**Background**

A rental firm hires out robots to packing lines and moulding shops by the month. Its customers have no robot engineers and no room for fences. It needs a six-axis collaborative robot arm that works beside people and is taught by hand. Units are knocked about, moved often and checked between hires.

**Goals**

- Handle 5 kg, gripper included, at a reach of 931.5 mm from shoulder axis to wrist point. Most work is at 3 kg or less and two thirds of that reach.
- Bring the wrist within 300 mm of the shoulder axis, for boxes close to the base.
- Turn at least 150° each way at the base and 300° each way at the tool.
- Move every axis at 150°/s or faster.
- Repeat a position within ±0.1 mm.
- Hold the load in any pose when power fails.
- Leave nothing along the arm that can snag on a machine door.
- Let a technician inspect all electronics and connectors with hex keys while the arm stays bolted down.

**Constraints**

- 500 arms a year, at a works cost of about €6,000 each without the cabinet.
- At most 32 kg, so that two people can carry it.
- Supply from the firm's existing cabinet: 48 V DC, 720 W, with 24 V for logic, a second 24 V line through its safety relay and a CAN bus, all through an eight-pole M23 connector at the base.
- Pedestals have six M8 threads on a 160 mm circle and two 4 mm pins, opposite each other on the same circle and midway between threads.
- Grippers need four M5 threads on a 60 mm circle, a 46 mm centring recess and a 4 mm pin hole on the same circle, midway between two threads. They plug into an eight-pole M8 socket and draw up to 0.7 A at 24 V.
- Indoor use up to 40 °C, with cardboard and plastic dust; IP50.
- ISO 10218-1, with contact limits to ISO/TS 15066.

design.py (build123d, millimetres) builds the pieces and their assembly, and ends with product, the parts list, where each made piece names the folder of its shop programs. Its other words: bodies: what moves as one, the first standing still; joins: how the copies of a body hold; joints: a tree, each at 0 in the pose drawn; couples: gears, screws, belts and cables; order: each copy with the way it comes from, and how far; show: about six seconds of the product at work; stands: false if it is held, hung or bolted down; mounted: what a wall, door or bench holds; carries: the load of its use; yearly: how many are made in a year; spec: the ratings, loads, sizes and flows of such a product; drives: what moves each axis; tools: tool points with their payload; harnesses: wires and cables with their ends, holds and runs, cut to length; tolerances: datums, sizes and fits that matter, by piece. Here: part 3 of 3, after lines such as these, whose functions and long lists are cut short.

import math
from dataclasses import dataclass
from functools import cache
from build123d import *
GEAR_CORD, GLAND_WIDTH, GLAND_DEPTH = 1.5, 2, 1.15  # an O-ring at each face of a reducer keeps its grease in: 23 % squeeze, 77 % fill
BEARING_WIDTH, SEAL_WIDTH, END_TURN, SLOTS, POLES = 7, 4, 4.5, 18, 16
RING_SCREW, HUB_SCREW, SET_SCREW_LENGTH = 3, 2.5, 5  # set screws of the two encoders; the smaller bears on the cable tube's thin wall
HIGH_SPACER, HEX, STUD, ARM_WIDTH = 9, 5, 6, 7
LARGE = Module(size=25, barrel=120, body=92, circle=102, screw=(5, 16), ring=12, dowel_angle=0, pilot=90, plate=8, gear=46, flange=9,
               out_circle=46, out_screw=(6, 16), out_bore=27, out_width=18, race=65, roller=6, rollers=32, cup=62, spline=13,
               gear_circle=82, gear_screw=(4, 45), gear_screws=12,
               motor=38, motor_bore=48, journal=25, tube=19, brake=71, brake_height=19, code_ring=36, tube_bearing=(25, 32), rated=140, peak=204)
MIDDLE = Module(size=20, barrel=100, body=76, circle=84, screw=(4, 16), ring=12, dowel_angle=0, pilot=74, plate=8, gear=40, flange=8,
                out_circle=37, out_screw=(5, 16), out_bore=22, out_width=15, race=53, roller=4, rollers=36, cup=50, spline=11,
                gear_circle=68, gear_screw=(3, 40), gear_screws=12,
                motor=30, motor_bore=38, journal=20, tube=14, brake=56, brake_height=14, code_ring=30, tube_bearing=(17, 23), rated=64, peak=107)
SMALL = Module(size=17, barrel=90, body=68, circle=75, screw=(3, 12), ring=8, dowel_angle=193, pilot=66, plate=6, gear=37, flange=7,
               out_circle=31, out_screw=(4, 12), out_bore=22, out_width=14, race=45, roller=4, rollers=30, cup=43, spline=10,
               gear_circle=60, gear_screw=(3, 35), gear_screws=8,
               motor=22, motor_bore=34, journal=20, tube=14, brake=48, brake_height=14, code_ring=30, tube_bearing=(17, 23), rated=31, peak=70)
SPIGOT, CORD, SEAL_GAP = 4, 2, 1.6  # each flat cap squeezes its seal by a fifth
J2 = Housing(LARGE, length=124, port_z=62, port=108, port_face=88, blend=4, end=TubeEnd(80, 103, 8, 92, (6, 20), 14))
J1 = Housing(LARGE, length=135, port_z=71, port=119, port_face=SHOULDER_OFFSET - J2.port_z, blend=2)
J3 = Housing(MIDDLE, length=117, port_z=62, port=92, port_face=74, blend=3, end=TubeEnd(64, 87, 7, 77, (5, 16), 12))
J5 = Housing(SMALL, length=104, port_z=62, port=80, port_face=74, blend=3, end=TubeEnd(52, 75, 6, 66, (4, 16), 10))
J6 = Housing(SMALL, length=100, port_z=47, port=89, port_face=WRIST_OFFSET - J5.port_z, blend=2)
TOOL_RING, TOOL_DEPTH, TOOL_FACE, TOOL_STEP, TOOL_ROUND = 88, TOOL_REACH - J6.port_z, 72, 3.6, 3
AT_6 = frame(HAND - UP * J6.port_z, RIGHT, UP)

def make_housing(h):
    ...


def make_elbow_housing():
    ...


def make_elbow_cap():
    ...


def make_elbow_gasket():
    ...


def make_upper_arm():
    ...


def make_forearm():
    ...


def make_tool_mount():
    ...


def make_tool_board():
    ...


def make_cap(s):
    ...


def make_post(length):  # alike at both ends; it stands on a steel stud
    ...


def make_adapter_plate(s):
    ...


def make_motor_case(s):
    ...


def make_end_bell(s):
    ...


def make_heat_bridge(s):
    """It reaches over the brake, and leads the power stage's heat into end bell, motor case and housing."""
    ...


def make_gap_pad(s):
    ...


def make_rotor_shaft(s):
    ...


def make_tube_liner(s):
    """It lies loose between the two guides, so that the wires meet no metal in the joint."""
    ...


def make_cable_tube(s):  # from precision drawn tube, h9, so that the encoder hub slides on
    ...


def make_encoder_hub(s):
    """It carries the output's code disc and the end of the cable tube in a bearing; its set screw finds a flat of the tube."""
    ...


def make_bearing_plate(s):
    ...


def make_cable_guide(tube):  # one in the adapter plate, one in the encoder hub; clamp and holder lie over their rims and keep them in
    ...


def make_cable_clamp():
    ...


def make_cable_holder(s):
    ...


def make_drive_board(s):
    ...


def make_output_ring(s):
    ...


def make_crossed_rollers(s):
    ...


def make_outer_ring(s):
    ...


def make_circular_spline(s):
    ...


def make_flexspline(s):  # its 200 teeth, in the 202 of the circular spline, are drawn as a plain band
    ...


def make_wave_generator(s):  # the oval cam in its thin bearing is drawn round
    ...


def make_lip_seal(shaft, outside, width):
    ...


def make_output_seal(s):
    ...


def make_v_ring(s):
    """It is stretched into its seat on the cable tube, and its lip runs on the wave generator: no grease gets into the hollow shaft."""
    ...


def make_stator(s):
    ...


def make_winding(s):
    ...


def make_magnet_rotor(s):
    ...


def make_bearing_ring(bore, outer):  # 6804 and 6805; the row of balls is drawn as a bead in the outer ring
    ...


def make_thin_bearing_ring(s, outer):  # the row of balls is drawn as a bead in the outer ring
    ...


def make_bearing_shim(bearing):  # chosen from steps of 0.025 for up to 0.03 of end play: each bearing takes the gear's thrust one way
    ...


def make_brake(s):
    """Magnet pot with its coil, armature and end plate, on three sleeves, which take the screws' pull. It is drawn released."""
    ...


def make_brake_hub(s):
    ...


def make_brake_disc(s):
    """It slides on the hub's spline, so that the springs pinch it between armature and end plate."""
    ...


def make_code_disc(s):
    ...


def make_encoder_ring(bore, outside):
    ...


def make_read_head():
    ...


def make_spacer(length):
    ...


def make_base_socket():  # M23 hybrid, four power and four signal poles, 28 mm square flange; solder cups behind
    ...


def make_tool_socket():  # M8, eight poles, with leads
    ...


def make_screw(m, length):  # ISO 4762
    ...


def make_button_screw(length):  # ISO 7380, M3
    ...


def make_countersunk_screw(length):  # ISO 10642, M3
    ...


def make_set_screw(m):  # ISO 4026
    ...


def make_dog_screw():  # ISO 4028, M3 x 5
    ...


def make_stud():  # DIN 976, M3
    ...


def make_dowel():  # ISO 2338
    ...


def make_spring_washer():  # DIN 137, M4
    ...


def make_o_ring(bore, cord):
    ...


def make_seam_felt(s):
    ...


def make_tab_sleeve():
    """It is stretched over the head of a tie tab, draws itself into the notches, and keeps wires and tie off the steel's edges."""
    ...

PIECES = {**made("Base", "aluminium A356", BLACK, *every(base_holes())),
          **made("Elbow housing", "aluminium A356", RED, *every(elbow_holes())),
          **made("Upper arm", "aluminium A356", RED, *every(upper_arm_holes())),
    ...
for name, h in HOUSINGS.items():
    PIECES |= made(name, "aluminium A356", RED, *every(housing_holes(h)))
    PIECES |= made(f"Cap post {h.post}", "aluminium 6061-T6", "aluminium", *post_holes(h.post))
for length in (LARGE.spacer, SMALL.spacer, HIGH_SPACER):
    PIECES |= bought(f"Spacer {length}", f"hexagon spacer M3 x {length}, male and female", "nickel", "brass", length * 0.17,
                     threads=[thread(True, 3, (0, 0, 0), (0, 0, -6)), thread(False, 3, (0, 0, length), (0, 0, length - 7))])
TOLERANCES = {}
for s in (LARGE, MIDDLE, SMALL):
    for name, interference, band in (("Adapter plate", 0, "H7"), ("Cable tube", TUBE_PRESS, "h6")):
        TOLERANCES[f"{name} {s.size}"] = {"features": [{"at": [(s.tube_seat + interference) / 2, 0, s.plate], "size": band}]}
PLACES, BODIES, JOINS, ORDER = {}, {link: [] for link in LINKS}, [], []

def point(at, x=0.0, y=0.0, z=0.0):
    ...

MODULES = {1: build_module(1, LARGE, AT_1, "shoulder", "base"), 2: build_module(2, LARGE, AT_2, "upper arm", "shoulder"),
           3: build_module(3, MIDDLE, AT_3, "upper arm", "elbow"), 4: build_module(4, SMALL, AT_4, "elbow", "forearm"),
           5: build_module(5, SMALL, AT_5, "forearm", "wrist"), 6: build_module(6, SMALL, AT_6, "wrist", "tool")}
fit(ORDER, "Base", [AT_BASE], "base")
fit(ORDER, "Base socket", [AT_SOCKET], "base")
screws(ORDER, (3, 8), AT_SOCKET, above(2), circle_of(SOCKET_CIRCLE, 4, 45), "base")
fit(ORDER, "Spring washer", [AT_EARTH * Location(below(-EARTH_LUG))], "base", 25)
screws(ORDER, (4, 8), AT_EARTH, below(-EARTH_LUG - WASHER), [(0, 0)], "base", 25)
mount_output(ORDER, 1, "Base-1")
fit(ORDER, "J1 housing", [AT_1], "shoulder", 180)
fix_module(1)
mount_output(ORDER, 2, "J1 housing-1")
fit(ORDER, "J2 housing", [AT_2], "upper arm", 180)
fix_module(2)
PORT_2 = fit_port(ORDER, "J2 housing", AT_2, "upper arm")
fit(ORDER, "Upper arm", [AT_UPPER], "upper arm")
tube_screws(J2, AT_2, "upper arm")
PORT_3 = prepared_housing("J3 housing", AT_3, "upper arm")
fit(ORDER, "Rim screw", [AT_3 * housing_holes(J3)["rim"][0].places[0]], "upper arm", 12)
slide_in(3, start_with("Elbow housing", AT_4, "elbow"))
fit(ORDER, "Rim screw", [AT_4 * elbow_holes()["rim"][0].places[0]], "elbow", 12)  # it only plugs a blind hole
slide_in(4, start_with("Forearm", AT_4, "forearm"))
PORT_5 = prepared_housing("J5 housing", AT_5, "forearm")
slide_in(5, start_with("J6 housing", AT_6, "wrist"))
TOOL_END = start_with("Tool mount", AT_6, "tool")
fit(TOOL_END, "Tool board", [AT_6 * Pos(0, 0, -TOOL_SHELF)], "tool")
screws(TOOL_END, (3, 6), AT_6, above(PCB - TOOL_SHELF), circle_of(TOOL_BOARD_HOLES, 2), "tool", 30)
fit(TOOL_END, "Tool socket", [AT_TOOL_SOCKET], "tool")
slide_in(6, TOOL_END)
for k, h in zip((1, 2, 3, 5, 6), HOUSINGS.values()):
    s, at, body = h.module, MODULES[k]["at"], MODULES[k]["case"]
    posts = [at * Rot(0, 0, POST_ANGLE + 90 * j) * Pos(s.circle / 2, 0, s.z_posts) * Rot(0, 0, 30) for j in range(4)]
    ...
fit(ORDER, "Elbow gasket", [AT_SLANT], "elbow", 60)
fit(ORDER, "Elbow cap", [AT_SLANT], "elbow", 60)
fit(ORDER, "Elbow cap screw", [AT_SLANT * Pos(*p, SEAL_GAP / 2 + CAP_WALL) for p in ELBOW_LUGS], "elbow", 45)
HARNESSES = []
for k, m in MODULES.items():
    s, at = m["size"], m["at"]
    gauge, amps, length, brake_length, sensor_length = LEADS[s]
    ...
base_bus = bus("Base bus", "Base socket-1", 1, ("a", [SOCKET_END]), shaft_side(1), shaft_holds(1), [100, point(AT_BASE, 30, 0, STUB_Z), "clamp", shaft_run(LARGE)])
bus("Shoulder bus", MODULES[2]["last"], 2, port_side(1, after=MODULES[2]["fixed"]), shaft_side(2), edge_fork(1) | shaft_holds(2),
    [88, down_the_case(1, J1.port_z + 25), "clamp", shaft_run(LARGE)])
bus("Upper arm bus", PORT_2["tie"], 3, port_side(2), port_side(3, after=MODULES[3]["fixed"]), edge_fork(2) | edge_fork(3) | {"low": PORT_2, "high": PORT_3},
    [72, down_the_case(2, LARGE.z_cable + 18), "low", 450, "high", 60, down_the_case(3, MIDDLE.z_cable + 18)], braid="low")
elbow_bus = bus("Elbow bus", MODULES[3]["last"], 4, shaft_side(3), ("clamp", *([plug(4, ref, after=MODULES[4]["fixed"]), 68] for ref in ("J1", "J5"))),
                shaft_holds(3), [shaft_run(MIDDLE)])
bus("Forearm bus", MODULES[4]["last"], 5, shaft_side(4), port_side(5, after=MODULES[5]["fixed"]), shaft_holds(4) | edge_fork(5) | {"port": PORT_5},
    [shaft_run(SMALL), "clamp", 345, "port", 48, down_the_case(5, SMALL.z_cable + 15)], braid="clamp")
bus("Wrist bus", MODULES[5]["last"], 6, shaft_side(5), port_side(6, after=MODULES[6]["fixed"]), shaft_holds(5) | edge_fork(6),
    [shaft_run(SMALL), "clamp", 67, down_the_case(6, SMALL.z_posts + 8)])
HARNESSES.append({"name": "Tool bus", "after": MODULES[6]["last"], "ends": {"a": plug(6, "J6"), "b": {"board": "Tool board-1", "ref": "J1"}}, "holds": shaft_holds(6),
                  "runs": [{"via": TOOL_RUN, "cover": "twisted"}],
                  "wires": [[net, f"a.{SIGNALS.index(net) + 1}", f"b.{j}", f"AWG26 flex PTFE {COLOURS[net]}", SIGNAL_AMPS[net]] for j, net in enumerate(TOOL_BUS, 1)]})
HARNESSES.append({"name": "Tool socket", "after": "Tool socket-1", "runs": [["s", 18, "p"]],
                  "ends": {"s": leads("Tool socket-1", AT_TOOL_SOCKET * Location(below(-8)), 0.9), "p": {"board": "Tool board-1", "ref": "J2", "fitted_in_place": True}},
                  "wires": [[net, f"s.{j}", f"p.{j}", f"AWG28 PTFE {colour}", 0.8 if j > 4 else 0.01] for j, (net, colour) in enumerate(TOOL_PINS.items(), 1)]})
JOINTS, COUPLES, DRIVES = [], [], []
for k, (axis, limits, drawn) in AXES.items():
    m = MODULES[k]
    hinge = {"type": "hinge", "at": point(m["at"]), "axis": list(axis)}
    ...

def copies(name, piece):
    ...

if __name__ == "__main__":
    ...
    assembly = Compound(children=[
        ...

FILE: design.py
        *copies("Adapter plate 25", make_adapter_plate(LARGE)),  # Adapter plate 25
        *copies("Bearing plate 17", make_bearing_plate(SMALL)),  # Bearing plate 17
        *copies("Bearing plate 20", make_bearing_plate(MIDDLE)),  # Bearing plate 20
        *copies("Bearing plate 25", make_bearing_plate(LARGE)),  # Bearing plate 25
        *copies("Cable clamp", make_cable_clamp()),  # Cable clamp
        *copies("Cable guide 14", make_cable_guide(14)),  # Cable guide 14
        *copies("Cable guide 19", make_cable_guide(19)),  # Cable guide 19
        *copies("Cable holder 17", make_cable_holder(SMALL)),  # Cable holder 17
        *copies("Cable holder 20", make_cable_holder(MIDDLE)),  # Cable holder 20
        *copies("Cable holder 25", make_cable_holder(LARGE)),  # Cable holder 25
        *copies("Cable tube 17", make_cable_tube(SMALL)),  # Cable tube 17
        *copies("Cable tube 20", make_cable_tube(MIDDLE)),  # Cable tube 20
        *copies("Cable tube 25", make_cable_tube(LARGE)),  # Cable tube 25
        *copies("Cap 100", make_cap(MIDDLE)),  # Cap 100
        *copies("Cap 120", make_cap(LARGE)),  # Cap 120
        *copies("Cap 90", make_cap(SMALL)),  # Cap 90
        *copies("Cap post 100", make_post(100)),  # Cap post 100
        *copies("Cap post 111", make_post(111)),  # Cap post 111
        *copies("Cap post 91", make_post(91)),  # Cap post 91
        *copies("Cap post 95", make_post(95)),  # Cap post 95
        *copies("Drive board 17", make_drive_board(SMALL)),  # Drive board 17
        *copies("Drive board 20", make_drive_board(MIDDLE)),  # Drive board 20
        *copies("Drive board 25", make_drive_board(LARGE)),  # Drive board 25
        *copies("Elbow cap", make_elbow_cap()),  # Elbow cap
        *copies("Elbow gasket", make_elbow_gasket()),  # Elbow gasket
        *copies("Elbow housing", make_elbow_housing()),  # Elbow housing
        *copies("Encoder hub 14", make_encoder_hub(SMALL)),  # Encoder hub 14
        *copies("Encoder hub 19", make_encoder_hub(LARGE)),  # Encoder hub 19
        *copies("End bell 17", make_end_bell(SMALL)),  # End bell 17
        *copies("End bell 20", make_end_bell(MIDDLE)),  # End bell 20
        *copies("End bell 25", make_end_bell(LARGE)),  # End bell 25
        *copies("Forearm", make_forearm()),  # Forearm
        *copies("Gap pad 20", make_gap_pad(MIDDLE)),  # Gap pad 20
        *copies("Gap pad 25", make_gap_pad(LARGE)),  # Gap pad 25
        *copies("Heat bridge 20", make_heat_bridge(MIDDLE)),  # Heat bridge 20
        *copies("Heat bridge 25", make_heat_bridge(LARGE)),  # Heat bridge 25
        *copies("J1 housing", make_housing(J1)),  # J1 housing
        *copies("J2 housing", make_housing(J2)),  # J2 housing
        *copies("J3 housing", make_housing(J3)),  # J3 housing
        *copies("J5 housing", make_housing(J5)),  # J5 housing
        *copies("J6 housing", make_housing(J6)),  # J6 housing
        *copies("Motor case 17", make_motor_case(SMALL)),  # Motor case 17
        *copies("Motor case 20", make_motor_case(MIDDLE)),  # Motor case 20
        *copies("Motor case 25", make_motor_case(LARGE)),  # Motor case 25
        *copies("Rotor shaft 17", make_rotor_shaft(SMALL)),  # Rotor shaft 17
        *copies("Rotor shaft 20", make_rotor_shaft(MIDDLE)),  # Rotor shaft 20
        *copies("Rotor shaft 25", make_rotor_shaft(LARGE)),  # Rotor shaft 25
        *copies("Tool board", make_tool_board()),  # Tool board
        *copies("Tool mount", make_tool_mount()),  # Tool mount
        *copies("Upper arm", make_upper_arm()),  # Upper arm
        *copies("Base socket", make_base_socket()),  # Base socket
        *copies("Bearing inner 20", make_bearing_ring(20, outer=False)),  # Bearing inner 20
        *copies("Bearing inner 25", make_bearing_ring(25, outer=False)),  # Bearing inner 25
        *copies("Bearing outer 20", make_bearing_ring(20, outer=True)),  # Bearing outer 20
        *copies("Bearing outer 25", make_bearing_ring(25, outer=True)),  # Bearing outer 25
        *copies("Bearing shim 32", make_bearing_shim(32)),  # Bearing shim 32
        *copies("Bearing shim 37", make_bearing_shim(37)),  # Bearing shim 37
        *copies("Brake 17", make_brake(SMALL)),  # Brake 17
        *copies("Brake 20", make_brake(MIDDLE)),  # Brake 20
        *copies("Brake 25", make_brake(LARGE)),  # Brake 25
        *copies("Brake disc 17", make_brake_disc(SMALL)),  # Brake disc 17
        *copies("Brake disc 20", make_brake_disc(MIDDLE)),  # Brake disc 20
        *copies("Brake disc 25", make_brake_disc(LARGE)),  # Brake disc 25
        *copies("Brake hub 17", make_brake_hub(SMALL)),  # Brake hub 17
        *copies("Brake hub 20", make_brake_hub(MIDDLE)),  # Brake hub 20
        *copies("Brake hub 25", make_brake_hub(LARGE)),  # Brake hub 25
        *copies("Cap screw", make_button_screw(8)),  # Cap screw
        *copies("Cap seal 100", make_o_ring(MIDDLE.barrel - 5, CORD)),  # Cap seal 100
        *copies("Cap seal 120", make_o_ring(LARGE.barrel - 5, CORD)),  # Cap seal 120
        *copies("Cap seal 90", make_o_ring(SMALL.barrel - 5, CORD)),  # Cap seal 90
        *copies("Case seal 17", make_o_ring(SMALL.case_seal, GEAR_CORD)),  # Case seal 17
        *copies("Case seal 20", make_o_ring(MIDDLE.case_seal, GEAR_CORD)),  # Case seal 20
        *copies("Case seal 25", make_o_ring(LARGE.case_seal, GEAR_CORD)),  # Case seal 25
        *copies("Circular spline 17", make_circular_spline(SMALL)),  # Circular spline 17
        *copies("Circular spline 20", make_circular_spline(MIDDLE)),  # Circular spline 20
        *copies("Circular spline 25", make_circular_spline(LARGE)),  # Circular spline 25
        *copies("Code disc 30", make_code_disc(SMALL)),  # Code disc 30
        *copies("Code disc 36", make_code_disc(LARGE)),  # Code disc 36
        *copies("Crossed rollers 17", make_crossed_rollers(SMALL)),  # Crossed rollers 17
        *copies("Crossed rollers 20", make_crossed_rollers(MIDDLE)),  # Crossed rollers 20
        *copies("Crossed rollers 25", make_crossed_rollers(LARGE)),  # Crossed rollers 25
        *copies("Dog screw", make_dog_screw()),  # Dog screw
        *copies("Dowel", make_dowel()),  # Dowel
        *copies("Elbow cap screw", make_button_screw(10)),  # Elbow cap screw

        *copies("Encoder ring 19x30", make_encoder_ring(19, 30)),  # Encoder ring 19x30
        *copies("Encoder ring 24x36", make_encoder_ring(24, 36)),  # Encoder ring 24x36
        *copies("Flexspline 17", make_flexspline(SMALL)),  # Flexspline 17
        *copies("Flexspline 20", make_flexspline(MIDDLE)),  # Flexspline 20
        *copies("Flexspline 25", make_flexspline(LARGE)),  # Flexspline 25
        *copies("Hub seal 19", make_o_ring(SMALL.hub_seal, GEAR_CORD)),  # Hub seal 19
        *copies("Hub seal 24", make_o_ring(LARGE.hub_seal, GEAR_CORD)),  # Hub seal 24
        *copies("Magnet rotor 17", make_magnet_rotor(SMALL)),  # Magnet rotor 17
        *copies("Magnet rotor 20", make_magnet_rotor(MIDDLE)),  # Magnet rotor 20
        *copies("Magnet rotor 25", make_magnet_rotor(LARGE)),  # Magnet rotor 25
        *copies("Outer ring 17", make_outer_ring(SMALL)),  # Outer ring 17
        *copies("Outer ring 20", make_outer_ring(MIDDLE)),  # Outer ring 20
        *copies("Outer ring 25", make_outer_ring(LARGE)),  # Outer ring 25
        *copies("Output ring 17", make_output_ring(SMALL)),  # Output ring 17
        *copies("Output ring 20", make_output_ring(MIDDLE)),  # Output ring 20
        *copies("Output ring 25", make_output_ring(LARGE)),  # Output ring 25
        *copies("Output seal 17", make_output_seal(SMALL)),  # Output seal 17
        *copies("Output seal 20", make_output_seal(MIDDLE)),  # Output seal 20
        *copies("Output seal 25", make_output_seal(LARGE)),  # Output seal 25
        *copies("Post stud", make_stud()),  # Post stud
        *copies("Read head", make_read_head()),  # Read head
        *copies("Rim screw", make_countersunk_screw(8)),  # Rim screw
        *copies("Seam seal 100", make_seam_felt(MIDDLE)),  # Seam seal 100
        *copies("Seam seal 120", make_seam_felt(LARGE)),  # Seam seal 120
        *copies("Seam seal 90", make_seam_felt(SMALL)),  # Seam seal 90
        *copies("Set screw", make_set_screw(RING_SCREW)),  # Set screw
        *copies("Hub set screw", make_set_screw(HUB_SCREW)),  # Hub set screw
        *copies("Shaft seal 20", make_lip_seal(SMALL.journal, SMALL.seal, SEAL_WIDTH)),  # Shaft seal 20
        *copies("Shaft seal 25", make_lip_seal(LARGE.journal, LARGE.seal, SEAL_WIDTH)),  # Shaft seal 25
        *copies("Spacer 9", make_spacer(HIGH_SPACER)),  # Spacer 9
        *copies("Spacer 22", make_spacer(SMALL.spacer)),  # Spacer 22
        *copies("Spacer 27", make_spacer(LARGE.spacer)),  # Spacer 27
        *copies("Spring washer", make_spring_washer()),  # Spring washer
        *copies("Stator 17", make_stator(SMALL)),  # Stator 17
        *copies("Stator 20", make_stator(MIDDLE)),  # Stator 20
        *copies("Stator 25", make_stator(LARGE)),  # Stator 25
        *copies("Tab sleeve", make_tab_sleeve()),  # Tab sleeve
        *copies("Tool socket", make_tool_socket()),  # Tool socket
        *copies("Tube bearing inner 14", make_thin_bearing_ring(SMALL, outer=False)),  # Tube bearing inner 14
        *copies("Tube bearing inner 19", make_thin_bearing_ring(LARGE, outer=False)),  # Tube bearing inner 19
        *copies("Tube bearing outer 14", make_thin_bearing_ring(SMALL, outer=True)),  # Tube bearing outer 14
        *copies("Tube bearing outer 19", make_thin_bearing_ring(LARGE, outer=True)),  # Tube bearing outer 19
        *copies("Tube liner 17", make_tube_liner(SMALL)),  # Tube liner 17
        *copies("Tube liner 20", make_tube_liner(MIDDLE)),  # Tube liner 20
        *copies("Tube liner 25", make_tube_liner(LARGE)),  # Tube liner 25
        *copies("V-ring 14", make_v_ring(SMALL)),  # V-ring 14
        *copies("V-ring 19", make_v_ring(LARGE)),  # V-ring 19
        *copies("Wave generator 17", make_wave_generator(SMALL)),  # Wave generator 17
        *copies("Wave generator 20", make_wave_generator(MIDDLE)),  # Wave generator 20
        *copies("Wave generator 25", make_wave_generator(LARGE)),  # Wave generator 25
        *copies("Winding 17", make_winding(SMALL)),  # Winding 17
        *copies("Winding 20", make_winding(MIDDLE)),  # Winding 20
        *copies("Winding 25", make_winding(LARGE)),  # Winding 25
        *copies("Screw M2.5x20", make_screw(2.5, 20)),  # Screw M2.5x20
        *copies("Screw M2.5x25", make_screw(2.5, 25)),  # Screw M2.5x25
        *copies("Screw M3x10", make_screw(3, 10)),  # Screw M3x10
        *copies("Screw M3x12", make_screw(3, 12)),  # Screw M3x12
        *copies("Screw M3x16", make_screw(3, 16)),  # Screw M3x16
        *copies("Screw M3x20", make_screw(3, 20)),  # Screw M3x20
        *copies("Screw M3x25", make_screw(3, 25)),  # Screw M3x25
        *copies("Screw M3x35", make_screw(3, 35)),  # Screw M3x35
        *copies("Screw M3x40", make_screw(3, 40)),  # Screw M3x40
        *copies("Screw M3x6", make_screw(3, 6)),  # Screw M3x6
        *copies("Screw M3x8", make_screw(3, 8)),  # Screw M3x8
        *copies("Screw M4x12", make_screw(4, 12)),  # Screw M4x12
        *copies("Screw M4x16", make_screw(4, 16)),  # Screw M4x16
        *copies("Screw M4x45", make_screw(4, 45)),  # Screw M4x45
        *copies("Screw M4x8", make_screw(4, 8)),  # Screw M4x8
        *copies("Screw M5x16", make_screw(5, 16)),  # Screw M5x16
        *copies("Screw M6x16", make_screw(6, 16)),  # Screw M6x16
        *copies("Screw M6x20", make_screw(6, 20)),  # Screw M6x20
    ])

product = {
    "name": "Six-axis collaborative robot arm, 5 kg, 931.5 mm",
    "yearly": 500,
    "pieces": PIECES,
    "tolerances": TOLERANCES,
    "bodies": BODIES,
    "joins": JOINS,
    "joints": JOINTS,
    "couples": COUPLES,
    "drives": DRIVES,
    "tools": [{"on": "Tool mount-1", "at": point(AT_6, z=-TOOL_DEPTH), "payload_kg": 5}],
    "harnesses": HARNESSES,
    "order": ORDER,
    "show": [{"move": {"J1": -45, "J2": 71, "J3": -15, "J5": -86, "J6": -180}, "seconds": 1.5},
             {"move": {"J2": 52, "J3": 0, "J5": -52}, "seconds": 0.7},
             {"move": {"J1": 135, "J2": 58, "J3": 15, "J4": 90, "J5": -90, "J6": 180}, "seconds": 2.2},
             {"move": {"J1": 0, "J2": 0, "J3": 0, "J4": 0, "J5": 0, "J6": 0}, "seconds": 1.6}],
    "stands": False,
    "mounted": ["Base-1"],
    "carries": [{"on": ["Tool mount-1"], "newtons": 49}],
    "spec": {"grams": 28000, "volts": 48, "watts": 720, "ip": 50, "mates": [["Base-1", "PCD 160"], ["Tool mount-1", "PCD 60"]]},
}
